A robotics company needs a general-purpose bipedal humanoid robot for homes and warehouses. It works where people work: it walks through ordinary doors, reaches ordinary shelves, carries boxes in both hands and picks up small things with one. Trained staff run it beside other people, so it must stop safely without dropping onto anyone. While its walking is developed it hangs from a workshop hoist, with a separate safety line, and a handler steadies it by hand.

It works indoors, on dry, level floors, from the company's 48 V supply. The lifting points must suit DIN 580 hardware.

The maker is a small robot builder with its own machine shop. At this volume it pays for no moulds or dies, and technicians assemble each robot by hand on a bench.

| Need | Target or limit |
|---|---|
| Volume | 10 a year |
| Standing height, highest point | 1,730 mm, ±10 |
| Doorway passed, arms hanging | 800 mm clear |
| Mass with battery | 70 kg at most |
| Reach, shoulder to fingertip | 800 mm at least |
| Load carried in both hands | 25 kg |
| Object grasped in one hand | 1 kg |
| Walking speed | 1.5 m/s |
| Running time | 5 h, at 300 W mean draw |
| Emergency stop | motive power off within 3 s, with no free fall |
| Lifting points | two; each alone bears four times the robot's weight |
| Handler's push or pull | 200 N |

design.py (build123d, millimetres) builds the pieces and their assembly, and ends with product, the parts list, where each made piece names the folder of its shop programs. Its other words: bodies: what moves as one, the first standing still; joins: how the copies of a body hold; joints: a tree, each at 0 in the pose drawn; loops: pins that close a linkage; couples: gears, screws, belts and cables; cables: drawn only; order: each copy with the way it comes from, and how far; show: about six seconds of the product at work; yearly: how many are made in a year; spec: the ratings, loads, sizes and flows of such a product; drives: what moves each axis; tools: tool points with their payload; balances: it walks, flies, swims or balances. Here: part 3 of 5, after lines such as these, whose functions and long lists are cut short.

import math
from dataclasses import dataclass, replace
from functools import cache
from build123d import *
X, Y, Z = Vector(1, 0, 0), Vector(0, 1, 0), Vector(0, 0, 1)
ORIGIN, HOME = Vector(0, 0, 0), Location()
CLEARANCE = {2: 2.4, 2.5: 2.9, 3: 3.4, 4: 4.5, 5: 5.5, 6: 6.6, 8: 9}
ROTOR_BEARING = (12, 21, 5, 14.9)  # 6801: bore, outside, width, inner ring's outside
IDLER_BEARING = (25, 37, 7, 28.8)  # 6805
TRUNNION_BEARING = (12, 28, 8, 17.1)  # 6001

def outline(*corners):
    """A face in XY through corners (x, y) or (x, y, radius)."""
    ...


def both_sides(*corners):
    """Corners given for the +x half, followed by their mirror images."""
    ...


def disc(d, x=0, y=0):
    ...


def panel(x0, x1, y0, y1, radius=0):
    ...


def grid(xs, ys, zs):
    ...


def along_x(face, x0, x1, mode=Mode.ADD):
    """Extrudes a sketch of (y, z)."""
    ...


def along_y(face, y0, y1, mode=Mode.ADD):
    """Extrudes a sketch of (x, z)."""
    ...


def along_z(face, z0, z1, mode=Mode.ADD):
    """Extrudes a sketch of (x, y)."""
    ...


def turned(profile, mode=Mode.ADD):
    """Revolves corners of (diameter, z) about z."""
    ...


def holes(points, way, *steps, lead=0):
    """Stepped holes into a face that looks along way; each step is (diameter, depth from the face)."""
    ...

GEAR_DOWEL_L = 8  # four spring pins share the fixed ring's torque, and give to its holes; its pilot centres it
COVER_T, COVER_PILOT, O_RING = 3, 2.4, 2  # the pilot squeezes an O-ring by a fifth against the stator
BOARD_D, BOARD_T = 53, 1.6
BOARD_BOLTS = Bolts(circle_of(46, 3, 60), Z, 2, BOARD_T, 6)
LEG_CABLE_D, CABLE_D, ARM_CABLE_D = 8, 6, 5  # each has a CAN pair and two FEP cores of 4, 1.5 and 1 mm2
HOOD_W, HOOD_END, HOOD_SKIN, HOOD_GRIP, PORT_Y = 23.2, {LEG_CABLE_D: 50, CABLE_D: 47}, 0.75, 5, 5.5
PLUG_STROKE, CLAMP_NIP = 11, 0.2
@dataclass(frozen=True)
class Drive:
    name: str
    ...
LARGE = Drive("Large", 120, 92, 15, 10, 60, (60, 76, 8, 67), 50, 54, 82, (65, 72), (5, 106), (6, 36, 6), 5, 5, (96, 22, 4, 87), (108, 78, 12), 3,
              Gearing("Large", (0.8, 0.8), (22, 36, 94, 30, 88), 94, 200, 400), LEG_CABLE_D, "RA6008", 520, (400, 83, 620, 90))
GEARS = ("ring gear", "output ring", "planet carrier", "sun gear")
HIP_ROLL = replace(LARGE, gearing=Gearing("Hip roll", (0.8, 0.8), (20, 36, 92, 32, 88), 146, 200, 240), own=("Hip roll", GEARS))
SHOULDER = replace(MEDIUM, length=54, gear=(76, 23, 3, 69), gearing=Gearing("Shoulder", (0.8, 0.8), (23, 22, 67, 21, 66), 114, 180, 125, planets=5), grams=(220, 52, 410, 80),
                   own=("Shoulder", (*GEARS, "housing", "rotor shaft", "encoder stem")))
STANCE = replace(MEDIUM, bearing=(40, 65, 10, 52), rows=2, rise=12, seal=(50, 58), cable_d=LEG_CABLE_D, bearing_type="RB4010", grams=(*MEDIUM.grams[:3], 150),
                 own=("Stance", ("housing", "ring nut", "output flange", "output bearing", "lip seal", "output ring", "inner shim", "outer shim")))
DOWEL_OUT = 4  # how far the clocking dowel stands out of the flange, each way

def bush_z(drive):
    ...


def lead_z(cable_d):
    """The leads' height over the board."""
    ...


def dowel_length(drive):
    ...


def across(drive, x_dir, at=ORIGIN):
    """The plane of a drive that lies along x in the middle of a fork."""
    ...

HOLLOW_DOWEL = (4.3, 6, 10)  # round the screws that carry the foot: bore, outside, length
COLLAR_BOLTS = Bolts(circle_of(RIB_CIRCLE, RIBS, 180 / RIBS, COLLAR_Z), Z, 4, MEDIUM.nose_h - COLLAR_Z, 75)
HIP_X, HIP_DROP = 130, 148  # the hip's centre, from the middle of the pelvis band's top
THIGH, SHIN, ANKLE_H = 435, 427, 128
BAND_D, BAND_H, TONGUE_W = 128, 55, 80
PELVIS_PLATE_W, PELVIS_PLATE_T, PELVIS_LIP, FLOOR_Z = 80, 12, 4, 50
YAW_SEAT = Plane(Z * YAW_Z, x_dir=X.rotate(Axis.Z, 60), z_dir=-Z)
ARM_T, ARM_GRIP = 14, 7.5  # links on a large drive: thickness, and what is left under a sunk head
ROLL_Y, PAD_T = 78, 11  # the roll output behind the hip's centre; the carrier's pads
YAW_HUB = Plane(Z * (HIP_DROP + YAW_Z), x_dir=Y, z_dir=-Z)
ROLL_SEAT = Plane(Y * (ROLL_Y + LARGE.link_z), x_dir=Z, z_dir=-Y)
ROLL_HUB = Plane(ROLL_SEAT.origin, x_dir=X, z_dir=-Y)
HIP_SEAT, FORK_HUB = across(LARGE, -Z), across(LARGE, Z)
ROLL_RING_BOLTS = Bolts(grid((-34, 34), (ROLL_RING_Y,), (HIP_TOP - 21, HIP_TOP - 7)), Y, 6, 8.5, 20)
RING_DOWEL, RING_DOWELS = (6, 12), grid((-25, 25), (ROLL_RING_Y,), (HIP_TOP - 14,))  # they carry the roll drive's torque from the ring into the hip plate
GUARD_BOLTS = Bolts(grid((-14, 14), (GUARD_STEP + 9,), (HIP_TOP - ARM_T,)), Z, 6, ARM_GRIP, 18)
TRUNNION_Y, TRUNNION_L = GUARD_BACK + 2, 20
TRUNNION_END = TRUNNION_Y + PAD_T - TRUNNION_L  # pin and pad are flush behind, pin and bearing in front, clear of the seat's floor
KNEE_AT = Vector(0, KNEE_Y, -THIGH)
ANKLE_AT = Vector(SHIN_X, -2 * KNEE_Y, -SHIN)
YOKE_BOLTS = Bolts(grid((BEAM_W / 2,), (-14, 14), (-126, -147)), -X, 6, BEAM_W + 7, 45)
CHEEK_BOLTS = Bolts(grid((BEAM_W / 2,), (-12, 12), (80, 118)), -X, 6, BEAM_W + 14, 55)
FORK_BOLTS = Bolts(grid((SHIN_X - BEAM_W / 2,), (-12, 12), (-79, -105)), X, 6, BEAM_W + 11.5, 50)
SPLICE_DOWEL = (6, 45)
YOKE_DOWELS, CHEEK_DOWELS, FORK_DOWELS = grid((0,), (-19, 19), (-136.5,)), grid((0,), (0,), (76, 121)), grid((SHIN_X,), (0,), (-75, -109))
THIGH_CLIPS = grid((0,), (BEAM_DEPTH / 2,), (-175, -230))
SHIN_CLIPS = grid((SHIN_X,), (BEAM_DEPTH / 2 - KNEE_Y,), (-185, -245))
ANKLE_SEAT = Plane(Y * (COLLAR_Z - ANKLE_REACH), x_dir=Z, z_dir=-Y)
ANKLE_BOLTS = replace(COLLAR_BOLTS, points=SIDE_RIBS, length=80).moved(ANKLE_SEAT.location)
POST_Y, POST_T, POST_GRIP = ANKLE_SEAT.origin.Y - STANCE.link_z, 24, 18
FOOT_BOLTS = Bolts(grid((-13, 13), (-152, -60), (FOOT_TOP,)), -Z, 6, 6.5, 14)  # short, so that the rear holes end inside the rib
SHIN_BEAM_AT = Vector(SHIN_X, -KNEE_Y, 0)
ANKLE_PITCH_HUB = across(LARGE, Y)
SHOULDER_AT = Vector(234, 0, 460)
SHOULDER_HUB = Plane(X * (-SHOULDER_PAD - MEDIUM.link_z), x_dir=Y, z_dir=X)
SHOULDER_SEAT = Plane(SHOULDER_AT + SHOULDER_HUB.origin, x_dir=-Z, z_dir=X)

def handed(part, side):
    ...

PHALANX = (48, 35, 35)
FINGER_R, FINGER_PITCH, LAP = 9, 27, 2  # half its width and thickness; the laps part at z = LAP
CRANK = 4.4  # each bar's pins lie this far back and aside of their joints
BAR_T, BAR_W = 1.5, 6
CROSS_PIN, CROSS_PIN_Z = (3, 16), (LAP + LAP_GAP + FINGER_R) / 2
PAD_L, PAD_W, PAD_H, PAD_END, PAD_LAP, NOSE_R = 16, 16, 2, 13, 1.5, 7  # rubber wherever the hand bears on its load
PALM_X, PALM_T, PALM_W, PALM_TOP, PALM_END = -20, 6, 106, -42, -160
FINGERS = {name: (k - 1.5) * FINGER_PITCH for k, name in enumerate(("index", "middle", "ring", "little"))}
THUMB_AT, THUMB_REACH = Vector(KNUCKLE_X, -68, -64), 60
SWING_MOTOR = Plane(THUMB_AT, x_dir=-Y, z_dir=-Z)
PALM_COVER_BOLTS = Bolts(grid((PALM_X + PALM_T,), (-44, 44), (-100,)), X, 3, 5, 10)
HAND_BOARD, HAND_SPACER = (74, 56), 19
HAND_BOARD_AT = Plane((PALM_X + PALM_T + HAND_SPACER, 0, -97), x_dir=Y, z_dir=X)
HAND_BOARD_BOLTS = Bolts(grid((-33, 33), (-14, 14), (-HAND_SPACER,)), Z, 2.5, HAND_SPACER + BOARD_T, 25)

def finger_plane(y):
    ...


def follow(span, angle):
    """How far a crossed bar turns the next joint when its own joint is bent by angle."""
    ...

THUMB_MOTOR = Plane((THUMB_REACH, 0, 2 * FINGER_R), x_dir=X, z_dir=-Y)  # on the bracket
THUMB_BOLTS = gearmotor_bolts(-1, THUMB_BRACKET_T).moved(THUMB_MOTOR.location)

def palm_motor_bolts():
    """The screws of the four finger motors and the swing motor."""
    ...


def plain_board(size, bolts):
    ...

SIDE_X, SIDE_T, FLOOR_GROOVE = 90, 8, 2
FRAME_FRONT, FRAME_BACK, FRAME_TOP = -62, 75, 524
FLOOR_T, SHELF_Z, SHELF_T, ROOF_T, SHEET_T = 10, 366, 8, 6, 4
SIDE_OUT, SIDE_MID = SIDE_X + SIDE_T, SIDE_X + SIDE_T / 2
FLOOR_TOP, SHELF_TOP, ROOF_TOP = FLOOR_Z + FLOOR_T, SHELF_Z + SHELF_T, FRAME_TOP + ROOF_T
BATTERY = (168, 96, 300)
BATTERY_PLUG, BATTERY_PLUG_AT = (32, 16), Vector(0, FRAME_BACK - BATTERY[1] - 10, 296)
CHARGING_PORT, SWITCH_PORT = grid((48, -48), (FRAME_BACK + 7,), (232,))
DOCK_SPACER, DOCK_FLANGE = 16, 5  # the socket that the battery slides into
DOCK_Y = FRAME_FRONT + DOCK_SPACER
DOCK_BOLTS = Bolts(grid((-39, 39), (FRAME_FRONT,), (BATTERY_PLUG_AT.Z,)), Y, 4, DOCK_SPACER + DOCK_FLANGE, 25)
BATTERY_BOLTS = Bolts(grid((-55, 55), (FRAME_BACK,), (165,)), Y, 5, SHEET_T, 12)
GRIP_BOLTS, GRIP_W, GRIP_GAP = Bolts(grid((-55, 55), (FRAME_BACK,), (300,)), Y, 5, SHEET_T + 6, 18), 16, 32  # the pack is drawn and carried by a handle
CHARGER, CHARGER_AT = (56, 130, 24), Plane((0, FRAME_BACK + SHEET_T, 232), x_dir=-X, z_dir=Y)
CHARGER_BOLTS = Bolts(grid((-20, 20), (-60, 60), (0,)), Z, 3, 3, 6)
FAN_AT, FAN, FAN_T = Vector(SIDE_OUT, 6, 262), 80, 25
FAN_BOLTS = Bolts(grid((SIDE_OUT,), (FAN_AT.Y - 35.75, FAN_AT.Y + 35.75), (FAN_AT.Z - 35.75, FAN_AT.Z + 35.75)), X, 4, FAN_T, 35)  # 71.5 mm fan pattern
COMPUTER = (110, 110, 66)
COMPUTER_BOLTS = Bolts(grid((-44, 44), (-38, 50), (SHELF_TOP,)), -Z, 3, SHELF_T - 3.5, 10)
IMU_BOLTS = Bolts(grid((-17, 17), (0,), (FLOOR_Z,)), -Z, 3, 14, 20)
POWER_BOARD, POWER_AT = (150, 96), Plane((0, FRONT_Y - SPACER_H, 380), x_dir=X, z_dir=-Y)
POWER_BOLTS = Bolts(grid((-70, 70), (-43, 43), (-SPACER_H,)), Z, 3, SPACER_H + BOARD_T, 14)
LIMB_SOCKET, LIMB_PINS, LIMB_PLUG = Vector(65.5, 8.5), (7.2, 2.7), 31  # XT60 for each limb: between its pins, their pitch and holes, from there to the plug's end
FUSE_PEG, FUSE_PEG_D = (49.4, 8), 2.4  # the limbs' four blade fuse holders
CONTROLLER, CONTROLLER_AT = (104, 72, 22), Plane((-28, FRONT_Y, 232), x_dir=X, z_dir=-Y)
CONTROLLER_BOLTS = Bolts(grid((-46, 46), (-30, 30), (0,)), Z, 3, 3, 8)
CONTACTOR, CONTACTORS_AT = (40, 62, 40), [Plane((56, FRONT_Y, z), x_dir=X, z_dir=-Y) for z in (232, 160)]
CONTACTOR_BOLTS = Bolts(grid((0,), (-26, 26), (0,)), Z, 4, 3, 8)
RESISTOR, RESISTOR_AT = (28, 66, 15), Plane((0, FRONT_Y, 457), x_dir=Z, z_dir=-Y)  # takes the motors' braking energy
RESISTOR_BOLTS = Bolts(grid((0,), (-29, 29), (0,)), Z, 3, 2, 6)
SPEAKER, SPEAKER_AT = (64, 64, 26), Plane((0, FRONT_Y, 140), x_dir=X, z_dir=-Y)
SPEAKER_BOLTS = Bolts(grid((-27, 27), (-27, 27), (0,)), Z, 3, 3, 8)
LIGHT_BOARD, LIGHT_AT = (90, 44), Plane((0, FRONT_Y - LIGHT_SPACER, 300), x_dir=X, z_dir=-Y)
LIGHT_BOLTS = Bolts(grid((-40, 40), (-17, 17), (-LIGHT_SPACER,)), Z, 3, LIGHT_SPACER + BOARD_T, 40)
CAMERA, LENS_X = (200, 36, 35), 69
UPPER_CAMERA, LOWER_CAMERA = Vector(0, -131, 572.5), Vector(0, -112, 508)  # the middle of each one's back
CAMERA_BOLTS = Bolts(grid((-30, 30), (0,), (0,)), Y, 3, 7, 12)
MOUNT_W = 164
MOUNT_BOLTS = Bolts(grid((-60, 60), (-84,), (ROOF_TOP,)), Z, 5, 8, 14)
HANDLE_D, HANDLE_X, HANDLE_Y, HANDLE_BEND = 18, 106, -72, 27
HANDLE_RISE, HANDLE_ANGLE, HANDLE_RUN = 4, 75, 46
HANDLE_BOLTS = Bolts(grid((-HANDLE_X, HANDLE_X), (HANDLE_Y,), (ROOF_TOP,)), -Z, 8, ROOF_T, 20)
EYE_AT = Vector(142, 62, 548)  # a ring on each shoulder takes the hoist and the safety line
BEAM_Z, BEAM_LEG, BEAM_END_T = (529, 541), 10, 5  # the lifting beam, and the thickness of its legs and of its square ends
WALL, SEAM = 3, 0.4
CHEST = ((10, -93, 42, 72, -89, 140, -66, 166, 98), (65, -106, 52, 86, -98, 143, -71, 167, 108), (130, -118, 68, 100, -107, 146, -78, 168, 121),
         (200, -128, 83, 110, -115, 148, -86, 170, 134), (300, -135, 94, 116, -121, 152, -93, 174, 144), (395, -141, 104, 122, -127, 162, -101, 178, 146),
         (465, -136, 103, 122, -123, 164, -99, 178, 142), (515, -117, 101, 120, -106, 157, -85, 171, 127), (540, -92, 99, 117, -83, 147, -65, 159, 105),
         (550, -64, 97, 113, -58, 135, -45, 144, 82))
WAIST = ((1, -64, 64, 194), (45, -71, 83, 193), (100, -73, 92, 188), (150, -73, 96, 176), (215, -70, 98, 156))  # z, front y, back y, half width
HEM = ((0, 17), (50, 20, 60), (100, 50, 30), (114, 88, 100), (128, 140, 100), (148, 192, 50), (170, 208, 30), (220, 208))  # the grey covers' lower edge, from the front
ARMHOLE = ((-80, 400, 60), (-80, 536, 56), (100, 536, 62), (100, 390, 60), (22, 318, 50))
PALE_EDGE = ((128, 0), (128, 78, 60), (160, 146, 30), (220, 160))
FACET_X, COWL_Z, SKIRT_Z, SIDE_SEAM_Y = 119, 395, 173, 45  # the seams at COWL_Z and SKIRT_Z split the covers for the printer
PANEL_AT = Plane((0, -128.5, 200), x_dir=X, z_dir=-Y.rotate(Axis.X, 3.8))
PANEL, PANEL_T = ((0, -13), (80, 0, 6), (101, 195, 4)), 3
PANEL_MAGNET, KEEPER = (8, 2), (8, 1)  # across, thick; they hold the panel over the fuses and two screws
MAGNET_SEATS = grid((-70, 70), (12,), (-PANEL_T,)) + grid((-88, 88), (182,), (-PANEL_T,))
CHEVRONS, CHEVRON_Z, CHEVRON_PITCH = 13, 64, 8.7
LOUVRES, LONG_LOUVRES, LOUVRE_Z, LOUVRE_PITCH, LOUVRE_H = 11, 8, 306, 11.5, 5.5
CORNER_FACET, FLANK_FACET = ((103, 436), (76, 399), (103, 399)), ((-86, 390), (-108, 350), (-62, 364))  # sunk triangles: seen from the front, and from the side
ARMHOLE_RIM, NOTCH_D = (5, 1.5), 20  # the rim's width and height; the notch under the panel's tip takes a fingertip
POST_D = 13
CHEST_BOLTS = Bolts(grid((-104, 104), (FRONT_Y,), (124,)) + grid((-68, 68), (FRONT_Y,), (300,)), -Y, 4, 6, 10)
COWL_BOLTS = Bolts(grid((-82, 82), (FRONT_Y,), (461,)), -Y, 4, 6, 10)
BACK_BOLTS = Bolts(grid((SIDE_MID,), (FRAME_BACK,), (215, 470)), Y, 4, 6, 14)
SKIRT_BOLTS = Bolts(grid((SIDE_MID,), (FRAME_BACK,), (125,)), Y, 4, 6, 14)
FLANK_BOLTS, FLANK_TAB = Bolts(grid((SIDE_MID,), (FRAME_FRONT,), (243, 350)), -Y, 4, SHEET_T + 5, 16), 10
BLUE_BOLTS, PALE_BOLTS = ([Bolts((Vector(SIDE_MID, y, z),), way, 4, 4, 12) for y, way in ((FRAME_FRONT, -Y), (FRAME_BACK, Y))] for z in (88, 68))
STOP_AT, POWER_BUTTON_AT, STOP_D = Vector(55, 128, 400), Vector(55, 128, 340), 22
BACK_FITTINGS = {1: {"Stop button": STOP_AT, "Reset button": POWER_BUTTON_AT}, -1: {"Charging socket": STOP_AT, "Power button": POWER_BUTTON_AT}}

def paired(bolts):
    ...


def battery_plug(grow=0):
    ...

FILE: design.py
@cache
def make_battery():
    with BuildPart() as battery:
        w, depth, h = BATTERY
        along_z(panel(-w / 2, w / 2, FRAME_BACK - depth, FRAME_BACK, 8), FLOOR_TOP, FLOOR_TOP + h)
        along_y(battery_plug(), BATTERY_PLUG_AT.Y, FRAME_BACK - depth)
        for port in (CHARGING_PORT, SWITCH_PORT):
            along_y(disc(12, port.X, port.Z), FRAME_BACK, port.Y)
        BATTERY_BOLTS.tap()
        GRIP_BOLTS.tap()
    return battery.part


@cache
def make_battery_dock():
    with BuildPart() as dock:
        z, mouth = BATTERY_PLUG_AT.Z, BATTERY_PLUG_AT.Y + 8
        along_y(panel(-45, 45, z - 8, z + 8, 4), DOCK_Y, DOCK_Y + DOCK_FLANGE)
        along_y(battery_plug(4), DOCK_Y, mouth)
        along_y(battery_plug(0.5), BATTERY_PLUG_AT.Y - 1, mouth, Mode.SUBTRACT)
        chamfer(dock.faces().sort_by(Axis.Y)[-1].inner_wires()[0].edges(), 2)
        DOCK_BOLTS.clear()
    return dock.part


@cache
def make_computer():
    with BuildPart() as computer:
        w, depth, h = COMPUTER
        y = sum(p.Y for p in COMPUTER_BOLTS.points) / 4
        along_z(panel(-w / 2, w / 2, y - depth / 2, y + depth / 2, 6), SHELF_TOP, SHELF_TOP + h)
        for k in range(-5, 6):
            along_z(panel(9 * k - 2.5, 9 * k + 2.5, -depth, depth), SHELF_TOP + h - 18, SHELF_TOP + h, Mode.SUBTRACT)
        COMPUTER_BOLTS.tap()
    return computer.part


def flanged_unit(size, bolts, inset):
    """A bought case on a mounting flange."""
    w, h, depth = size
    along_z(panel(-w / 2, w / 2, -h / 2, h / 2, 3), 0, bolts.grip)
    along_z(panel(-w / 2, w / 2, inset - h / 2, h / 2 - inset, 3), bolts.grip, depth)
    bolts.clear()


@cache
def make_controller():
    with BuildPart() as controller:
        flanged_unit(CONTROLLER, CONTROLLER_BOLTS, 11)
    return controller.part


@cache
def make_contactor():
    with BuildPart() as contactor:
        flanged_unit(CONTACTOR, CONTACTOR_BOLTS, 11)
    return contactor.part


@cache
def make_brake_resistor():
    with BuildPart() as resistor:
        flanged_unit(RESISTOR, RESISTOR_BOLTS, 8)
    return resistor.part


@cache
def make_charger():
    with BuildPart() as charger:
        flanged_unit(CHARGER, CHARGER_BOLTS, 11)
    return charger.part


@cache
def make_speaker():
    with BuildPart() as speaker:
        w, h, depth = SPEAKER
        along_z(panel(-w / 2, w / 2, -h / 2, h / 2, 4), 0, SPEAKER_BOLTS.grip)
        turned([(0, 3), (w - 4, 3), (w - 4, depth), (w - 10, depth), (16, depth - 8), (0, depth - 6)])
        SPEAKER_BOLTS.clear()
    return speaker.part


@cache
def make_inertial_sensor():
    with BuildPart() as sensor:
        along_z(panel(-22, 22, -20, 20, 3), FLOOR_Z - IMU_BOLTS.grip, FLOOR_Z)
        IMU_BOLTS.clear()
    return sensor.part


@cache
def make_fan():
    """Frame and impeller as one"""
    with BuildPart() as fan:
        along_z(panel(-FAN / 2, FAN / 2, -FAN / 2, FAN / 2, 4).cut(disc(FAN - 4)), 0, FAN_T)
        along_z(disc(32), 0, FAN_T - 2)
        with BuildSketch():
            with PolarLocations(FAN / 4 + 6, 7):
                Rectangle(FAN / 2 - 14, 5)
        extrude(amount=FAN_T - 6)
        holes([Vector(p.Y - FAN_AT.Y, p.Z - FAN_AT.Z, FAN_T) for p in FAN_BOLTS.points], Z, (CLEARANCE[4], FAN_T))
    return fan.part


@cache
def make_power_board():
    with BuildPart() as board:
        plain_board(POWER_BOARD, POWER_BOLTS)
        (x, y, _), (pitch, d) = LIMB_SOCKET, LIMB_PINS
        holes(grid((-x, x), [s * y + k * pitch / 2 for s in (1, -1) for k in (1, -1)], (0,)), -Z, (d, BOARD_T))
        holes(grid(*((-v, v) for v in FUSE_PEG), (0,)), -Z, (FUSE_PEG_D, BOARD_T))
    return board.part


@cache
def make_light_board():
    with BuildPart() as board:
        plain_board(LIGHT_BOARD, LIGHT_BOLTS)
    return board.part


@cache
def make_camera():
    with BuildPart() as camera:
        w, depth, h = CAMERA
        along_y(panel(-w / 2, w / 2, -h / 2, h / 2, h / 2 - 2), -depth, 0)
        fillet(camera.edges().group_by(Axis.Y)[0], 2)
        holes(grid((-LENS_X, LENS_X), (-depth,), (0,)), -Y, (22, 2))
        holes([Vector(LENS_X - 24, -depth, 0)], -Y, (5.2, 1))
        CAMERA_BOLTS.tap()
    return camera.part


@cache
def make_camera_mount():
    with BuildPart() as mount:
        low, high, t = LOWER_CAMERA, UPPER_CAMERA, CAMERA_BOLTS.grip
        gap_foot, gap_top = low.Z + CAMERA[2] / 2 + 1, high.Z - CAMERA[2] / 2 - 1
        along_x(outline((low.Y, low.Z - 10), (low.Y + t, low.Z - 10), (low.Y + t, ROOF_TOP), (-74, ROOF_TOP), (-74, ROOF_TOP + MOUNT_BOLTS.grip), (-94, ROOF_TOP + MOUNT_BOLTS.grip),
                        (high.Y + t, high.Z - 8), (high.Y + t, high.Z + 12), (high.Y, high.Z + 12), (high.Y, gap_top), (high.Y - 16, gap_top), (low.Y - 24, gap_foot), (low.Y, gap_foot)), -MOUNT_W / 2, MOUNT_W / 2)
        along_x(outline((low.Y - 22, gap_foot + 3), (low.Y + t, gap_foot + 3), (low.Y + t, ROOF_TOP + 3), (-94, ROOF_TOP + 3), (high.Y + t, gap_top + 6), (high.Y + 3, gap_top - 3), (high.Y - 12, gap_top - 3)),
                3 - MOUNT_W / 2, MOUNT_W / 2 - 3, Mode.SUBTRACT)
        holes(grid((-70, 0, 70), (-100,), (ROOF_TOP,)), -Z, (8, 4))  # they let the powder out
        for at in (low, high):
            CAMERA_BOLTS.moved(Pos(at)).clear()
        MOUNT_BOLTS.clear()
    return mount.part


def handle_bends():
    """The handle from foot to foot: (straight, turn about the rod, bend) for each bend."""
    across_top = 2 * (HANDLE_X - HANDLE_BEND)
    return [(HANDLE_RISE + 8, 0, HANDLE_ANGLE), (HANDLE_RUN, -90, 90), (across_top, 0, 90), (HANDLE_RUN, 90, HANDLE_ANGLE), (HANDLE_RISE + 8, 0, 0)]

@cache
def make_handle():
    with BuildPart() as handle:
        at, heading, toward, path = Vector(HANDLE_X, HANDLE_Y, ROOF_TOP), Z, Y, []
        for straight, turn, bend in handle_bends():
            path.append(Edge.make_line(at, at := at + heading * straight))
            if bend:
                toward = toward.rotate(Axis(ORIGIN, heading), -turn)
                centre, pivot = at + toward * HANDLE_BEND, Axis(ORIGIN, heading.cross(toward))
                path.append(Edge.make_three_point_arc(at, centre - toward.rotate(pivot, bend / 2) * HANDLE_BEND, at := centre - toward.rotate(pivot, bend) * HANDLE_BEND))
                heading, toward = heading.rotate(pivot, bend), toward.rotate(pivot, bend)
        sweep(Plane.XY.offset(ROOF_TOP) * disc(HANDLE_D, HANDLE_X, HANDLE_Y), Wire(path))
        HANDLE_BOLTS.tap()
    return handle.part


def chest_section(row, wall):
    z, front, flat, fx, fy, cx, cy, side, back = row
    if z > 500:
        z -= wall * (z - 490) / 60  # under the domed top the wall lies below, not beside
    front, flat, fx, fy, cx, cy, side, back = front + wall, flat - wall / 3, fx - wall / 2, fy + wall, cx - 0.8 * wall, cy + 0.6 * wall, side - wall, back - wall
    flank = ((fx, fy), (cx, cy), (side - 1, 0.3 * cy), (side, 0.3 * back), (side - 14, 0.82 * back), (side - 66, back))
    edges = [Edge.make_line((-flat, front, z), (flat, front, z)), Edge.make_line((side - 66, back, z), (66 - side, back, z))]
    for s in (1, -1):
        edges += [Edge.make_line((s * flat, front, z), (s * fx, fy, z)), Edge.make_spline([(s * x, y, z) for x, y in flank], parameters=[0, 0.8, 1.9, 3.1, 4.3, 5.3])]
    return Wire(edges)


@cache
def chest_body(wall=0):
    rows = CHEST if not wall else ((CHEST[0][0] - 1, *CHEST[0][1:]), *CHEST[1:])
    return Solid.make_loft([chest_section(row, wall) for row in rows])


def waist_section(row, wall):
    z, front, back, side = row
    mid, half, reach = (front + back) / 2, (back - front) / 2 - wall, BAND_D / 2 - wall
    x = side - BAND_D / 2
    end = [(x + reach * math.sin(a), mid - half * math.cos(a), z) for a in (math.pi * k / 8 for k in range(9))]
    side = Edge.make_spline(end, [X * reach * math.pi / 8, X * -reach * math.pi / 8], parameters=list(range(9)), scale=False)
    return Wire([Edge.make_line((0, mid - half, z), end[0]), side, Edge.make_line(end[-1], (0, mid + half, z)), Edge.make_line((0, mid + half, z), (0, mid - half, z))])


@cache
def waist_body(wall=0):
    return Solid.make_loft([waist_section(row, wall) for row in WAIST])


def posts(bolts, body):
    """Posts from the frame out to a cover's wall, for screws that go in from outside."""
    add([Solid.make_cylinder(POST_D / 2, 120, Plane(p, z_dir=bolts.way)) & body for p in bolts.points])
    bolts.clear(120)


def tabs(bolts, start, thickness, body):
    """Tabs from a side cover's wall in to its screws; start is how far they lie off the tapped face."""
    for p in bolts.above(start):
        add(Solid.extrude(Plane.XZ.offset(-p.Y) * panel(p.X - POST_D / 2, 220, p.Z - POST_D / 2, p.Z + POST_D / 2, 6), bolts.way * thickness) & body)
    bolts.clear(thickness)


def grown(face, by):
    return Face(face.outer_wire().offset_2d(by))


def above_hem():
    return outline(*both_sides(*HEM, (220, 600)))


@cache
def chest_skin():
    """At the sides its hem turns in to the waist."""
    strip = grown(above_hem(), 1).cut(grown(above_hem(), -WALL)).intersect(panel(0, 200, 62, 300)).faces()[0]
    lip = (Solid.extrude(Plane.XZ.offset(200) * strip, Y * 400) & chest_body(WALL / 2)) - waist_body(-1)
    return chest_body().cut(chest_body(WALL)) + lip + mirror(lip, Plane.YZ, mode=Mode.PRIVATE)


def grey_cover(region, y0, y1):
    """What lies of the chest's skin above the hem, inside region (seen from the front) and between y0 and y1."""
    add(chest_skin())
    along_y(above_hem().intersect(region).faces()[0], y0, y1, Mode.INTERSECT)


def sink(prism):
    """Lowers the skin inside a prism by half its thickness."""
    add(prism - chest_body(WALL / 2), mode=Mode.SUBTRACT)


def cut_armhole_and_louvres(rows, y0, y1):
    width, height = ARMHOLE_RIM
    rim = grown(outline(*ARMHOLE), width).intersect(panel(y0, y1, 0, 600)).faces()[0]
    add((Solid.extrude(Plane.YZ.offset(FACET_X + 12) * rim, X * 90) & chest_body(-height)) - chest_body(WALL / 2))
    along_x(outline(*ARMHOLE), FACET_X + 12, 220, Mode.SUBTRACT)
    add([Solid.extrude(Plane.YZ.offset(FACET_X + 6) * panel(y0, y1, z - LOUVRE_H / 2, z + LOUVRE_H / 2, 2.5), X * 90) for z, y0, y1 in rows], mode=Mode.SUBTRACT)


def panel_outline(grow=0):
    return grown(outline(*both_sides(*PANEL)), grow) if grow else outline(*both_sides(*PANEL))


@cache
def make_chest_cover():
    with BuildPart() as cover:
        grey_cover(outline(*both_sides((220, 0), (220, SKIRT_Z - SEAM), (FACET_X - 10 - SEAM, SKIRT_Z - SEAM), (FACET_X + 3 - SEAM, COWL_Z - SEAM))), -200, 0)
        ledge = Solid.extrude(PANEL_AT.offset(-PANEL_T - WALL) * panel_outline(5), PANEL_AT.z_dir * (WALL + 1.5))
        add(ledge & Solid.make_box(300, 200, COWL_Z - SEAM, Plane((-150, -200, 0))))
        extrude(PANEL_AT.offset(-PANEL_T) * panel_outline(0.6), 12, dir=PANEL_AT.z_dir, mode=Mode.SUBTRACT)
        window = panel_outline(-7).cut(*(panel(s * 58, s * 120, 88, 112) for s in (1, -1)))
        extrude(PANEL_AT.offset(-12) * window, 12, dir=PANEL_AT.z_dir, mode=Mode.SUBTRACT)
        seats = [PANEL_AT.from_local_coords(p) for p in MAGNET_SEATS]
        add([Solid.make_cylinder(8, 6, Plane(p, z_dir=-PANEL_AT.z_dir)) for p in seats])
        holes(seats, PANEL_AT.z_dir, (KEEPER[0] + 1.8, KEEPER[1]), (PANEL_MAGNET[0] + 0.4, PANEL_MAGNET[1] + KEEPER[1]), lead=0.6)
        tip = PANEL_AT.from_local_coords(PANEL[0])
        add(Solid.make_cylinder(NOTCH_D / 2 + WALL, 12, Plane(tip - PANEL_AT.z_dir * PANEL_T, z_dir=-PANEL_AT.z_dir)))
        holes([tip], PANEL_AT.z_dir, (NOTCH_D, 12))
        holes([Vector(0, -200, HEM[0][1] + 14)], -Y, (4, 120))
        behind_panel = Solid.extrude(PANEL_AT.offset(-PANEL_T - 1) * panel_outline(), PANEL_AT.z_dir * -100)
        posts(replace(CHEST_BOLTS, points=CHEST_BOLTS.points[:2]), chest_body(WALL / 2))
        posts(replace(CHEST_BOLTS, points=CHEST_BOLTS.points[2:]), behind_panel)
        slots = []
        for k in range(CHEVRONS):
            z, w = CHEVRON_Z + k * CHEVRON_PITCH, 36 + 0.8 * k
            slots.append(Solid.extrude(Plane.XZ.offset(80) * outline(*both_sides((0, z - 2), (w, z + 4), (w, z + 8), (0, z + 2))), Y * -60))
        add(slots, mode=Mode.SUBTRACT)
    return cover.part


@cache
def make_chest_panel():
    with BuildPart() as pane:
        along_z(panel_outline(), -PANEL_T, 0)
    return pane.part


@cache
def make_cowl():
    with BuildPart() as cowl:
        grey_cover(outline(*both_sides((FACET_X + 3 - SEAM, COWL_Z + SEAM), (FACET_X - SEAM, 600))), -200, SIDE_SEAM_Y - SEAM)
        sill, half = LOWER_CAMERA.Z - CAMERA[2] / 2 - 2, CAMERA[0] / 2 + 2
        along_x(outline((-140, sill - 19), (-112, sill), (-104, sill), (-104, 600), (-200, 600), (-200, sill - 19)), -half + 8, half - 8, Mode.SUBTRACT)
        along_z(panel(-half, half, -200, -100, 4), sill, 600, Mode.SUBTRACT)
        along_z(panel(-MOUNT_W / 2 - 1, MOUNT_W / 2 + 1, -200, -72, 4), sill, 600, Mode.SUBTRACT)
        add(Solid.extrude(Plane.YZ.offset(6 - half) * outline((-140, sill - 19), (-112, sill), (-104, sill), (-104, sill - WALL), (-111, sill - WALL), (-140, sill - 19 - WALL - 1)), X * (2 * half - 12)) & chest_body(0.5))
        holes(grid((-HANDLE_X, HANDLE_X), (HANDLE_Y + 3,), (600,)), Z, (HANDLE_D + 6, 600 - ROOF_TOP + 10))
        posts(COWL_BOLTS, chest_body(WALL / 2))
        for s in (1, -1):
            sink(Solid.extrude(Plane.XZ.offset(200) * outline(*((s * x, z) for x, z in CORNER_FACET)), Y * 100))
    return cowl.part


def louvre_z(k):
    return LOUVRE_Z - k * LOUVRE_PITCH


@cache
def make_flank(side):
    with BuildPart() as flank:
        grey_cover(outline((FACET_X - 10 + SEAM, SKIRT_Z + SEAM), (220, SKIRT_Z + SEAM), (220, 600), (FACET_X + SEAM, 600), (FACET_X + 3 + SEAM, COWL_Z)), -200, SIDE_SEAM_Y - SEAM)
        sink(Solid.extrude(Plane.YZ.offset(FACET_X + 6) * outline(*FLANK_FACET), X * 90))
        tabs(FLANK_BOLTS, SHEET_T, FLANK_TAB, chest_body(2 * WALL / 3))
        rows = [(louvre_z(k), -100, SIDE_SEAM_Y - 10 if k < LONG_LOUVRES else -70 - 8 * (k - LONG_LOUVRES)) for k in range(LOUVRES)]
        cut_armhole_and_louvres(rows, -200, SIDE_SEAM_Y - SEAM)
    return handed(flank.part, side)


@cache
def make_back_cover(side):
    with BuildPart() as cover:
        grey_cover(panel(SEAM, 220, SKIRT_Z + SEAM, 600), SIDE_SEAM_Y + SEAM, 200)
        cut_armhole_and_louvres([(louvre_z(k), SIDE_SEAM_Y + 10, 118) for k in range(LONG_LOUVRES)], SIDE_SEAM_Y + SEAM, 200)
        along_z(panel(EYE_AT.X - 11, EYE_AT.X + 11, 0, EYE_AT.Y + 11, 10.5), BEAM_Z[0] - 1, 600, Mode.SUBTRACT)  # it slides on round the lifting eye
        posts(BACK_BOLTS, chest_body(WALL / 2))
        for at in BACK_FITTINGS[side].values():
            add(Solid.make_cylinder(27, 40, Plane(at - Y * WALL, z_dir=Y)) & chest_body(WALL / 2))
            holes([at + Y * 40], Y, (48, 40), (STOP_D + 0.3, 40 + WALL))
    return handed(cover.part, side)


@cache
def make_back_skirt():
    with BuildPart() as skirt:
        grey_cover(panel(-220, 220, 0, SKIRT_Z - SEAM), 0, 200)
        posts(paired(SKIRT_BOLTS), chest_body(WALL / 2))
    return skirt.part


def waist_skin():
    add(waist_body())
    add(Solid.make_loft([waist_section(row, WALL) for row in ((0, *WAIST[0][1:]), *WAIST[1:-1], (WAIST[-1][0] + 1, *WAIST[-1][1:]))]), mode=Mode.SUBTRACT)


@cache
def make_waist_cover(side):
    with BuildPart() as cover:
        waist_skin()
        pale = tuple((c[0] - SEAM, c[1] + SEAM * bool(c[1]), *c[2:]) for c in PALE_EDGE)
        along_y(outline((PELVIS_PLATE_W / 2 + 1, 0), *pale, (220, 300), (SIDE_OUT + 5, 300), (SIDE_OUT + 5, 97, 6), (PELVIS_PLATE_W / 2 + 1, 97)), -200, 200, Mode.INTERSECT)
        along_y(panel(0, 113, 98, 300, 6), -200, 0, Mode.SUBTRACT)  # round the chest cover's post
        for own, pale in zip(BLUE_BOLTS, PALE_BOLTS):
            posts(own, waist_body(1))
            pale.clear(60)
        along_z(panel(0, SIDE_X - 2, 0, 200), FLOOR_TOP - 2, SKIRT_Z, Mode.SUBTRACT)  # the battery's way in
    return handed(cover.part, side)


@cache
def make_hip_cover(side):
    with BuildPart() as cover:
        waist_skin()
        along_y(outline(*((c[0] + SEAM, c[1] - SEAM, *c[2:]) for c in PALE_EDGE), (220, -SEAM)), -200, 200, Mode.INTERSECT)
        for bolts in PALE_BOLTS:
            tabs(bolts, 0, bolts.grip, waist_body(1))
        port = Plane(Pos(X=HIP_X) * YAW_SEAT.location).from_local_coords((45, PORT_Y, STANCE.board_z - lead_z(LEG_CABLE_D)))
        extrude(Plane(port, x_dir=YAW_SEAT.y_dir, z_dir=YAW_SEAT.x_dir) * panel(-8, 8, -40, 8, 7.5), 45, dir=YAW_SEAT.x_dir, mode=Mode.SUBTRACT)  # the leg's cable is laid into this notch
    return handed(cover.part, side)


@cache
def make_stop_button():
    """Head and contact block as one"""
    with BuildPart() as button:
        turned([(0, -34), (STOP_D, -34), (STOP_D, 0), (30, 0), (30, 5), (18, 5), (18, 12), (38, 14), (38, 21), (26, 25), (0, 26)])
    return button.part


@cache
def make_power_button():
    """Cap and switch as one"""
    with BuildPart() as button:
        turned([(0, -34), (STOP_D, -34), (STOP_D, 0), (25, 0), (25, 1), (22, 2), (17, 2), (17, 1.5), (0, 1.5)])
    return button.part


@cache
def make_charging_socket():
    with BuildPart() as socket:
        turned([(0, -34), (STOP_D, -34), (STOP_D, 0), (30, 0), (30, 3), (20, 3), (20, 9), (16, 9), (16, -4), (0, -4)])
        holes(grid((-3.5, 3.5), (0,), (-4,)), Z, (3, 10))
        along_z(panel(-1.5, 1.5, 6.5, 9), -4, 9)  # the key
    return socket.part


# ---------------------------------------------------------------- Axes
# name: axis on the left side, range from the straight pose, angle as drawn (left, right)
AXES = {
    "hip yaw": (Z, (-40, 40), (-4, 4)),
    "hip roll": (-Y, (-10, 30), (2, 2)),
    "hip pitch": (-X, (-30, 100), (4, 4)),
    "knee": (X, (0, 140), (10, 10)),
    "ankle pitch": (-X, (-58, 42), (6, 6)),
    "ankle roll": (-Y, (-20, 20), (-2, -2)),
    "shoulder pitch": (-X, (-60, 150), (18, 14)),
    "shoulder roll": (-Y, (-10, 110), (25, 19)),
    "arm twist": (Z, (-90, 90), (-49, -33)),
    "elbow": (-X, (0, 130), (98, 68)),
    "forearm twist": (Z, (-90, 90), (14, 22)),
    "wrist deviation": (-X, (-45, 45), (5, 0)),
    "wrist flexion": (Y, (-70, 70), (20, 63)),
    "thumb swing": (-Z, (0, 108), (85, 85)),
    "thumb": (Z, (0, 80), (10, 10)),
    "index": (Z, (0, 85), (25, 12)),
    "middle": (Z, (0, 85), (6, 12)),
    "ring": (Z, (0, 85), (10, 12)),
    "little": (Z, (0, 85), (8, 12)),
}
SIDES = {1: "left", -1: "right"}
FINGER_RATED, FINGER_PEAK, FINGER_SPEED = 0.9, 2, 120


def angle(name, side):
    return AXES[name][2][side < 0]


def swing(axis, degrees):
    return Location(ORIGIN, axis, degrees)


def leg_drop():
    """From the pelvis band's top to the floor, as drawn."""
    at = Pos(Z=-HIP_DROP)
    for name, centre in (("hip roll", ORIGIN), ("hip pitch", ORIGIN), ("knee", KNEE_AT), ("ankle pitch", ANKLE_AT)):
        at = at * Pos(centre) * swing(AXES[name][0], angle(name, 1))
    return ANKLE_H - at.position.Z


# ---------------------------------------------------------------- Putting it together
PLACES, BODIES, JOINTS, JOINS, COUPLES, LOOPS, DRIVES, CABLES, PORTS, TOOLS = {}, {}, [], [], [], [], [], [], {}, []
HALF_TURNS = {"x": HOME, "y": Rot(Z=180), "z": Rot(Y=180)}


@dataclass
class Link:
    """A rigid body. Its frame is given as for the left side; side -1 mirrors all that is placed on it."""

    name: str
    frame: Location
    side: int = 1

    def flip(self, v):
        return Vector(self.side * v.X, v.Y, v.Z)

    def point(self, p):
        return self.flip((self.frame * Pos(p)).position)

    def way(self, v):
        return self.point(v) - self.point(ORIGIN)

    def place(self, at=HOME, even="y"):
        """A piece that is symmetric across its axis even serves both sides, turned round."""
        plane = Plane(self.frame * at)
        if self.side > 0:
            return plane.location
        return Plane(self.flip(plane.origin), x_dir=-self.flip(plane.x_dir), z_dir=self.flip(plane.z_dir)).location * HALF_TURNS[even]

    def module(self, at, even="y"):
        """The same body, in the frame of a module that isn't mirrored."""
        return Link(self.name, self.place(at, even))

    def hinge(self, name, body, centre, axis, degrees=0, limits=None):
        """A new body that turns on this one."""
        JOINTS.append({"name": name, "type": "hinge", "on": self.name, "moves": body, "at": list(self.point(centre)), "axis": list(self.way(axis) * self.side)})
        if limits:
            JOINTS[-1]["range"] = [round(v - degrees, 2) for v in limits]
        return Link(body, self.frame * Pos(centre) * swing(axis, degrees), self.side)

    def axis(self, name, body, centre=ORIGIN, side=None):
        side = side or self.side
        return self.hinge(f"{SIDES[side]} {name}", f"{SIDES[side]} {body}", centre, AXES[name][0], angle(name, side), AXES[name][1])


class Bench:
    """A group of pieces in their order of assembly; way is where each comes from."""

    def __init__(self, name):
        self.name, self.steps = name, []

    @staticmethod
    def copy(piece, link, at=HOME, even="y"):
        PLACES.setdefault(piece, []).append(link.place(at, even))
        BODIES.setdefault(link.name, []).append(name := f"{piece}-{len(PLACES[piece])}")
        return name

    def step(self, names, link=None, way=None, travel=200):
        step = {"put": list(names)}
        if self.steps and isinstance(way, list):
            step["path"] = [list(link.way(move)) for move in way]
        elif self.steps:
            step |= {"from": list(link.way(way)), "travel": travel}
        self.steps.append(step)

    def put(self, piece, link, way=None, at=HOME, even="y", travel=200, join=None):
        if piece.endswith("*"):
            piece, even = f"{SIDES[link.side].title()} {piece[:-1]}", "x"
        name = self.copy(piece, link, at, even)
        self.step([name], link, way, travel)
        if join:
            JOINS.append([name, *join])
        return name

    def bearing(self, piece, outer, inner, way, at):
        rings = [self.copy(f"{piece} {ring} ring", link, at) for ring, link in (("outer", outer), ("inner", inner))]
        self.step(rings, outer, way)
        return rings

    def several(self, piece, link, points, way, travel, z_dir=None, join=None):
        names = [self.copy(piece, link, Plane(p, z_dir=z_dir or way).location) for p in points]
        self.step(names, link, way, travel)
        JOINS.extend([name, *join] for name in names if join)
        return names

    def screws(self, link, bolts, at=HOME, sunk=0):
        bolts = bolts.moved(at)
        return self.several(f"Screw M{bolts.m:g}x{bolts.length:g}", link, bolts.above(bolts.grip), bolts.way, bolts.length + 12 + sunk)

    def take(self, group, link=None, way=None, travel=200):
        self.steps.append({"group": group.name, "steps": group.steps})
        self.step([f"@{group.name}"], link, way, travel)


@dataclass
class Unit:
    """A drive as it leaves the bench, with the frames of its housing and its output."""

    drive: Drive
    bench: Bench
    case: Link
    output: Link
    cover: str
    socket: Link  # the housing's frame, mirrored on the right
    race: str  # in a fork, the idler bearing's outer ring

    def mount(self, bench):
        """Its nose goes into the link, and is bolted there."""
        bench.take(self.bench, self.case, -Z)
        bench.screws(self.case, self.drive.mount_bolts())

    def bolt_output(self, bench, grip):
        bench.screws(self.output, self.drive.output_bolts(grip))

    def plug_in(self, bench, *away):
        """The harness's plug, in its hood; it is drawn straight out, and then away by these moves."""
        plug, at = Bench(f"{self.bench.name} plug"), Pos(Z=self.drive.board_z) * Rot(X=180)
        hood = plug.put(f"{'Leg' if self.drive.cable_d == LEG_CABLE_D else 'Arm'} plug hood", self.case, at=at)
        plug.put("Drive plug", self.case, Z, at, travel=20, join=(hood, "glue"))
        bench.take(plug, self.case, [X * PLUG_STROKE, *(away or [Z * -100])])
        JOINS.append([hood, self.cover, "snap"])

    def idler_arm(self, bench, piece, link, even="y"):
        """A fork's second arm slides over the idler bearing, and is bonded to its outer ring."""
        return bench.put(piece, link, -X, even=even, join=(self.race, "glue"))


def build_drive(name, drive, holder, seat, driven, hub, idler=False):
    """One joint's drive: its housing sits at seat on holder, and its output at hub on driven."""
    joint = next(j for j in JOINTS if j["name"] == f"{SIDES[holder.side]} {name}")
    name, piece, gearing = joint["name"], drive.piece, drive.gearing
    case, output, bench = holder.module(seat.location), driven.module(hub.location), Bench(f"{joint['name']} drive")
    rotor, planets = (case.hinge(f"{name} {part}", f"{name} {part}", ORIGIN, Z) for part in ("rotor", "planets"))
    sense = round(case.way(Z).dot(Vector(joint["axis"]))) * (1 if joint["on"] == case.name else -1)

    housing = bench.put(piece("housing"), case)
    bench.several(f"Spring pin {drive.gear_dowel_d}x{GEAR_DOWEL_L}", case, [p + Z * GEAR_DOWEL_L / 2 for p in drive.gear_dowels()], -Z, 100, join=(housing, "press"))
    bench.bearing(piece("output bearing"), case, output, Z, Pos(Z=drive.race_foot))
    if drive.rows > 1:
        for part, link in (("outer shim", case), ("inner shim", output)):
            bench.put(piece(part), link, Z, Pos(Z=drive.race_foot + drive.bearing[2]))
        bench.bearing(piece("output bearing"), case, output, Z, Pos(Z=drive.race_top - drive.bearing[2]))
    nut = bench.put(piece("ring nut"), case, Z, Pos(Z=drive.race_top))
    bench.put(piece("lip seal"), case, Z, Pos(Z=drive.race_top + 0.5), join=(nut, "press"))
    _, output_ring, carrier = gears = [bench.copy(piece(part), link) for part, link in zip(GEARS, (case, output, planets))]
    bench.step(gears, case, -Z)
    # The clocking dowel is pressed into the loose flange, so that the output bearing takes none of that force.
    pinned, length = Bench(f"{name} flange"), dowel_length(drive)
    flange = pinned.put(piece("output flange"), output)
    pinned.put(f"Dowel {drive.dowel_d}x{length}", output, Z, Pos(drive.dowel_at(drive.face_z + DOWEL_OUT - length)), join=(flange, "press"))
    bench.take(pinned, output, Z)
    bench.screws(output, drive.centre_bolt())

    # Each rotor bearing is pressed by its inner ring onto a shoulder of the open shaft; its outer ring slides into the shield and is bonded.
    spindle = Bench(f"{name} spindle")
    shaft = spindle.put(piece("rotor shaft"), rotor)
    spindle.put("Stem bush", rotor, -Z, Pos(Z=bush_z(drive)), join=(shaft, "press"))
    balls = [spindle.bearing("Rear rotor bearing", case, rotor, Z, Pos(Z=drive.hub_z))]
    magnets = spindle.put(piece("rotor"), rotor, Z, Pos(Z=drive.stack_z), join=(shaft, "glue"))
    shield = spindle.put(piece("shield"), case, Z, Pos(Z=drive.shield_z))
    balls.append(spindle.bearing("Rotor bearing", case, rotor, Z, Pos(Z=drive.shield_z - ROTOR_BEARING[2])))
    sun = spindle.put(piece("sun gear"), rotor, Z, join=(shaft, "glue"))
    spindle.put("Motor encoder ring", rotor, -Z, Pos(Z=drive.sensor_z), join=(shaft, "glue"))
    bench.take(spindle, case, -Z)
    bench.screws(case, drive.gear_bolts())
    # For service, cover, stator, magnet holder, spindle and gears come out of the back again in this order, with no bond to break.
    bench.put(piece("encoder stem"), output, -Z, join=(output_ring, "glue"))
    cup = bench.put("Magnet holder", output, -Z, Pos(Z=drive.sensor_z))
    bench.put("Output encoder magnet", output, -Z, Pos(Z=drive.sensor_z), join=(cup, "glue"))
    stator = bench.put(piece("stator"), case, -Z, Pos(Z=drive.stack_z))
    bench.put(piece("O-ring"), case, -Z, Pos(Z=(drive.stack_z + drive.end_z + COVER_PILOT) / 2))
    JOINS.extend([*([outer, shield, "glue"] for outer, _ in balls), *([inner, shaft, "press"] for _, inner in balls)])

    lid, circuit = Bench(f"{name} lid"), Bench(f"{name} circuit")
    cover, race = lid.put(piece(f"{'idler ' * idler}cover"), case, at=Pos(Z=drive.end_z)), ""
    if idler:  # its bearing is pressed onto the bare cover by the inner ring
        race, inner = lid.bearing("Idler bearing", output, case, -Z, Pos(Z=drive.idler_z - IDLER_BEARING[2]))
        JOINS.append([inner, cover, "press"])
    lid.put("Gap pad", case, Z, Pos(Z=drive.end_z), join=(cover, "glue"))
    board_at = Pos(Z=drive.board_z + BOARD_T) * Rot(X=180)
    board = circuit.put("Drive board", case, at=board_at)
    for socket in ("Drive socket", "Motor socket"):
        circuit.put(socket, case, -Z, board_at * Pos(Z=BOARD_T), join=(board, "solder"))
    lid.take(circuit, case, Z)
    lid.screws(case, BOARD_BOLTS, Pos(Z=drive.board_z))
    bench.take(lid, case, -Z)
    bench.screws(case, drive.cover_bolts())

    COUPLES.append({"follows": f"{name} rotor", "drive": name, "ratio": sense * gearing.ratio, "between": [sun, output_ring], "unit": True})
    COUPLES.append({"follows": f"{name} planets", "drive": name, "ratio": round(sense * gearing.ratio / gearing.carrier_ratio, 2), "between": [carrier, output_ring], "unit": True})
    DRIVES.append({"joint": name, "by": [stator, magnets], "rated": gearing.rated, "peak": gearing.peak, "speed": gearing.speed, "brake": False})
    PORTS[name] = Unit(drive, bench, case, output, cover, Link(holder.name, holder.frame * seat.location, holder.side), race)
    return PORTS[name]


def hang_drum(bench, unit, link, at):
    """The two cheeks that join a beam's end to a knee or ankle drive."""
    drum = Bench(f"{unit.bench.name} in its cheek")
    drum.put("Ring cheek", link, at=at)
    unit.mount(drum)
    bench.take(drum, link, X)
    bench.put("Hoop cheek", link, -X, at)
    bench.screws(link, CHEEK_BOLTS, at)


def clip_on(bench, link, holder, points, piece="Cable clip"):
    for p in points:
        bench.put(piece, link, Y, Pos(p), "x", 30, (holder, "glue"))


def dowelled_beam(piece, link, at, dowels, clips):
    bench, (d, length) = Bench(f"{link.name} beam"), SPLICE_DOWEL
    beam = bench.put(piece, link, at=at, even="x")
    bench.several(f"Dowel {d}x{length}", link, [p - X * length / 2 for p in dowels], X, 60, join=(beam, "press"))
    clip_on(bench, link, beam, clips)
    return bench


def build_leg(trunk):
    """From the pelvis cup to the sole."""
    side = trunk.side
    cup = Link(trunk.name, trunk.frame * Pos(X=HIP_X), side)
    hip = cup.axis("hip yaw", "hip", Z * -HIP_DROP)
    carrier = hip.axis("hip roll", "hip carrier")
    thigh = carrier.axis("hip pitch", "thigh")
    shin = thigh.axis("knee", "shin", KNEE_AT)
    ankle = shin.axis("ankle pitch", "ankle", ANKLE_AT)
    foot = ankle.axis("ankle roll", "foot")
    yaw = build_drive("hip yaw", STANCE, cup, YAW_SEAT, hip, YAW_HUB)
    roll = build_drive("hip roll", HIP_ROLL, hip, ROLL_SEAT, carrier, ROLL_HUB)
    pitch = build_drive("hip pitch", LARGE, carrier, HIP_SEAT, thigh, FORK_HUB, idler=True)
    knee = build_drive("knee", LARGE, thigh, across(LARGE, Z, KNEE_AT), shin, FORK_HUB, idler=True)
    tilt = build_drive("ankle pitch", LARGE, shin, across(LARGE, Z, ANKLE_AT), ankle, ANKLE_PITCH_HUB, idler=True)
    sway = build_drive("ankle roll", STANCE, ankle, ANKLE_SEAT, foot, ANKLE_SEAT)

    leg = Bench(f"{SIDES[side]} leg")
    leg.put("Pelvis cup", cup)
    yaw.mount(leg)
    pinned, (d, length) = Bench(f"{SIDES[side]} hip plate"), RING_DOWEL
    top = pinned.put("Hip plate", hip, even="x")
    pinned.several(f"Dowel {d}x{length}", hip, [p - Y * length / 2 for p in RING_DOWELS], Y, 30, join=(top, "press"))
    front = Bench(f"{SIDES[side]} hip front")
    guard = front.put("Hip guard", hip, even="x")
    front.take(pinned, hip, Z)
    front.screws(hip, GUARD_BOLTS)
    leg.take(front, hip, -Z)
    yaw.bolt_output(leg, ARM_GRIP)
    back = Bench(f"{SIDES[side]} hip back")
    back.put("Roll ring", hip, even="x")
    roll.mount(back)
    frame = back.put("Hip carrier", carrier, -Y, even="z")
    roll.bolt_output(back, PAD_T)
    # With the pad backed, the pin is pressed in and the bearing onto it by its inner ring; the outer ring slides into the guard and is bonded.
    trunnion = Pos(Y=TRUNNION_END) * Rot(X=-90)
    pin = back.put(f"Dowel {TRUNNION_BEARING[0]}x{TRUNNION_L}", carrier, -Y, trunnion, join=(frame, "press"))
    outer, inner = back.bearing("Trunnion bearing", hip, carrier, -Y, trunnion)
    JOINS.extend([[outer, guard, "glue"], [inner, pin, "press"]])
    leg.take(back, hip, [Y * 24, Z * -60, Y * 200])
    leg.screws(hip, ROLL_RING_BOLTS)
    pitch.mount(leg)

    leg.put("Driven yoke", thigh, X)
    pitch.bolt_output(leg, ARM_GRIP)
    leg.take(dowelled_beam("Thigh beam", thigh, HOME, [*YOKE_DOWELS, *(KNEE_AT + p for p in CHEEK_DOWELS)], THIGH_CLIPS), thigh, -X)
    pitch.idler_arm(leg, "Idler yoke", thigh)
    leg.screws(thigh, YOKE_BOLTS)
    hang_drum(leg, knee, thigh, Pos(KNEE_AT))
    leg.put("Driven shin fork", shin, X)
    knee.bolt_output(leg, ARM_GRIP)
    leg.take(dowelled_beam("Shin beam", shin, Pos(SHIN_BEAM_AT), [*FORK_DOWELS, *(ANKLE_AT + p for p in CHEEK_DOWELS)], SHIN_CLIPS), shin, -X)
    knee.idler_arm(leg, "Idler shin fork", shin)
    leg.screws(shin, FORK_BOLTS)
    hang_drum(leg, tilt, shin, Pos(ANKLE_AT))

    driven = leg.put("Driven ankle arm", ankle, X, even="z")
    tilt.bolt_output(leg, ARM_GRIP)
    idle = tilt.idler_arm(leg, "Idler ankle arm", ankle, "z")
    for s, arm in ((1, driven), (-1, idle)):
        leg.several("Hollow dowel", ankle, [p for p in ANKLE_BOLTS.above(-HOLLOW_DOWEL[2] / 2) if s * p.X > 0], -Y, 30, join=(arm, "press"))
    collar = Bench(f"{SIDES[side]} ankle collar")
    collar.put("Blue collar", ankle, at=ANKLE_SEAT.location)
    sway.mount(collar)
    leg.take(collar, ankle, -Y)
    leg.screws(ankle, ANKLE_BOLTS)
    shoe = Bench(f"{SIDES[side]} shoe")
    shoe.put("Foot post", foot, even="x")
    plate = shoe.put("Foot plate", foot, -Z, even="x")
    shoe.screws(foot, FOOT_BOLTS)
    shoe.put("Sole", foot, -Z, Pos(Z=-ANKLE_H), even="x", join=(plate, "glue"))
    leg.take(shoe, foot, -Y)
    sway.bolt_output(leg, POST_GRIP)
    for unit in (yaw, roll, knee):
        unit.plug_in(leg)
    pitch.plug_in(leg, X * 15, Y * -100 * side)
    tilt.plug_in(leg, X * 15, Z * -100)
    sway.plug_in(leg, X * 100)
    wire_leg(trunk, hip, carrier, thigh, shin, ankle)
    return leg


def shoulder_screw(bench, piece, link, x, y, z, way):
    bench.put(piece, link, Z * way, Plane((x, y, z), z_dir=Z * way).location, travel=30)


def gearmotor(bench, name, base, moving, piece="Finger motor"):
    """A finger's gear motor on base; its shaft belongs to the moving body."""
    parts = [bench.copy(piece, base), bench.copy("Finger motor shaft", moving)]
    bench.step(parts, base, Z)
    DRIVES.append({"joint": name, "by": parts, "rated": FINGER_RATED, "peak": FINGER_PEAK, "speed": FINGER_SPEED, "brake": False})


def on_shaft(bench, piece, link, way=Y):
    hub, (d, length) = bench.put(piece, link, Z, travel=40), CROSS_PIN
    bench.several(f"Dowel {d}x{length}", link, [Vector(0, -length / 2, CROSS_PIN_Z)], way, 30, Y, (hub, "press"))
    return hub


def pad_on(bench, link, phalanx, span):
    bench.put(f"{'Long' if span == PHALANX[0] else 'Short'} phalanx pad", link, Y, Pos(Y=FINGER_R) * Rot(X=-90), travel=10, join=(phalanx, "glue"))

def couple(bench, name, behind, ahead, span, way):
    """A crossed bar from a pin behind one joint to the phalanx beyond the next; behind's origin is the first joint."""
    pin, far = Vector(-CRANK, CRANK, way * FINGER_R), Vector(-CRANK, -CRANK, way * FINGER_R)
    reach = (behind.frame.inverse() * ahead.frame * Pos(far)).position - pin
    bar = behind.hinge(f"{name} bar", f"{name} bar", pin, Z)
    at = Pos(Z=0.1 if way > 0 else -BAR_T - 0.1) * Rot(Z=math.degrees(math.atan2(reach.Y, reach.X)))
    bench.put(f"{'Long' if span == PHALANX[0] else 'Short'} coupling bar", bar, Z * way, at, travel=30)
    shoulder_screw(bench, "Bar screw", behind, *pin, way)
    shoulder_screw(bench, "Bar screw", ahead, *far, way)
    LOOPS.append({"between": [bar.name, ahead.name], "at": list(ahead.point(far)), "axis": list(ahead.way(Z))})


def build_finger(finger, base, side):
    name, thumb = f"{SIDES[side]} {finger}", finger == "thumb"
    bench, bend, (first, second, _) = Bench(name), angle(finger, side), PHALANX
    proximal = base.axis(finger, f"{finger} proximal", side=side)
    gearmotor(bench, name, base, proximal)
    pad_on(bench, proximal, on_shaft(bench, "Proximal phalanx", proximal), first)
    knee = follow(first, bend)
    last = middle = proximal.hinge(f"{name} middle joint", f"{name} middle", X * first, Z, knee)
    end = bench.put("Thumb tip" if thumb else "Middle phalanx", middle, -Z, travel=40)
    shoulder_screw(bench, "Pivot screw", middle, 0, 0, LAP, 1)
    couple(bench, f"{name} first", base, middle, first, -1)
    if not thumb:
        pad_on(bench, middle, end, second)
        last = middle.hinge(f"{name} end joint", f"{name} tip", X * second, Z, follow(second, knee))
        end = bench.put("Finger tip", last, Z, travel=40)
        shoulder_screw(bench, "Pivot screw", middle, second, 0, LAP, 1)
        couple(bench, f"{name} second", Link(proximal.name, proximal.frame * Pos(X=first)), last, second, 1)
    bench.put("Finger pad", last, Y, travel=20, join=(end, "glue"))
    return bench


def spaced_board(bench, piece, link, at, bolts, spacer):
    feet, way = bolts.moved(at.location), at.z_dir
    bench.several(f"Spacer M{bolts.m:g}x{spacer}", link, feet.points, way, 60)
    bench.put(piece, link, way, at.location, "x", 60)
    bench.screws(link, feet)


def build_hand(hand):
    side, bench = hand.side, Bench(f"{SIDES[hand.side]} hand")
    palm = bench.put("palm*", hand)
    bench.put("Palm pad", hand, -X, Plane.YZ.offset(PALM_X - PAD_H / 2).location, "z", 30, (palm, "glue"))
    *finger_bolts, swing_bolts = palm_motor_bolts()
    for (finger, y), bolts in zip(FINGERS.items(), finger_bolts):
        bench.take(build_finger(finger, hand.module(finger_plane(y).location, "z"), side), hand, X, 60)
        bench.screws(hand, bolts)
    base, thumb = hand.module(SWING_MOTOR.location), Bench(f"{SIDES[side]} thumb base")
    bracket = hand.axis("thumb swing", "thumb base", THUMB_AT).module(Pos(-THUMB_AT) * SWING_MOTOR.location)
    gearmotor(thumb, f"{SIDES[side]} thumb swing", base, bracket, "Finger motor" if side > 0 else "Mirrored finger motor")
    on_shaft(thumb, "Thumb bracket", bracket, Y * -side)
    thumb.take(build_finger("thumb", bracket.module(THUMB_MOTOR.location), side), bracket, Z, 60)
    thumb.screws(bracket, THUMB_BOLTS)
    bench.take(thumb, hand, -Y, 100)
    bench.screws(hand, swing_bolts)
    spaced_board(bench, "Hand board", hand, HAND_BOARD_AT, HAND_BOARD_BOLTS, HAND_SPACER)
    bench.put("palm cover*", hand, X)
    bench.screws(hand, PALM_COVER_BOLTS, sunk=50)
    wire_hand(hand, bracket.module(THUMB_MOTOR.location))
    # The rated load is squeezed between both palms by the arms, or hangs by a handle on the four proximal pads: 0.74 N m on each worm.
    # The fingers' own grasp holds 1.5 kg, and their tips bear 5 N each.
    TOOLS.append({"on": f"{SIDES[side].title()} palm-1", "at": list(hand.point(Vector(PALM_X - PAD_H, 0, (PALM_TOP + PALM_END) / 2))), "payload_kg": 12.5})
    return bench


def build_shoulder(robot, trunk):
    """The shoulder's pitch drive in its collar, onto the side plate."""
    ring = trunk.axis("shoulder pitch", "shoulder", SHOULDER_AT)
    unit = build_drive("shoulder pitch", SHOULDER, trunk, SHOULDER_SEAT, ring, SHOULDER_HUB)
    collar = Bench(f"{SIDES[trunk.side]} shoulder collar")
    collar.put("Shoulder collar", trunk, at=SHOULDER_SEAT.location)
    unit.mount(collar)
    robot.take(collar, trunk, X)
    robot.screws(trunk, COLLAR_BOLTS, SHOULDER_SEAT.location)
    unit.plug_in(robot, Z * -20, Y * 200 * trunk.side)
    return unit, ring
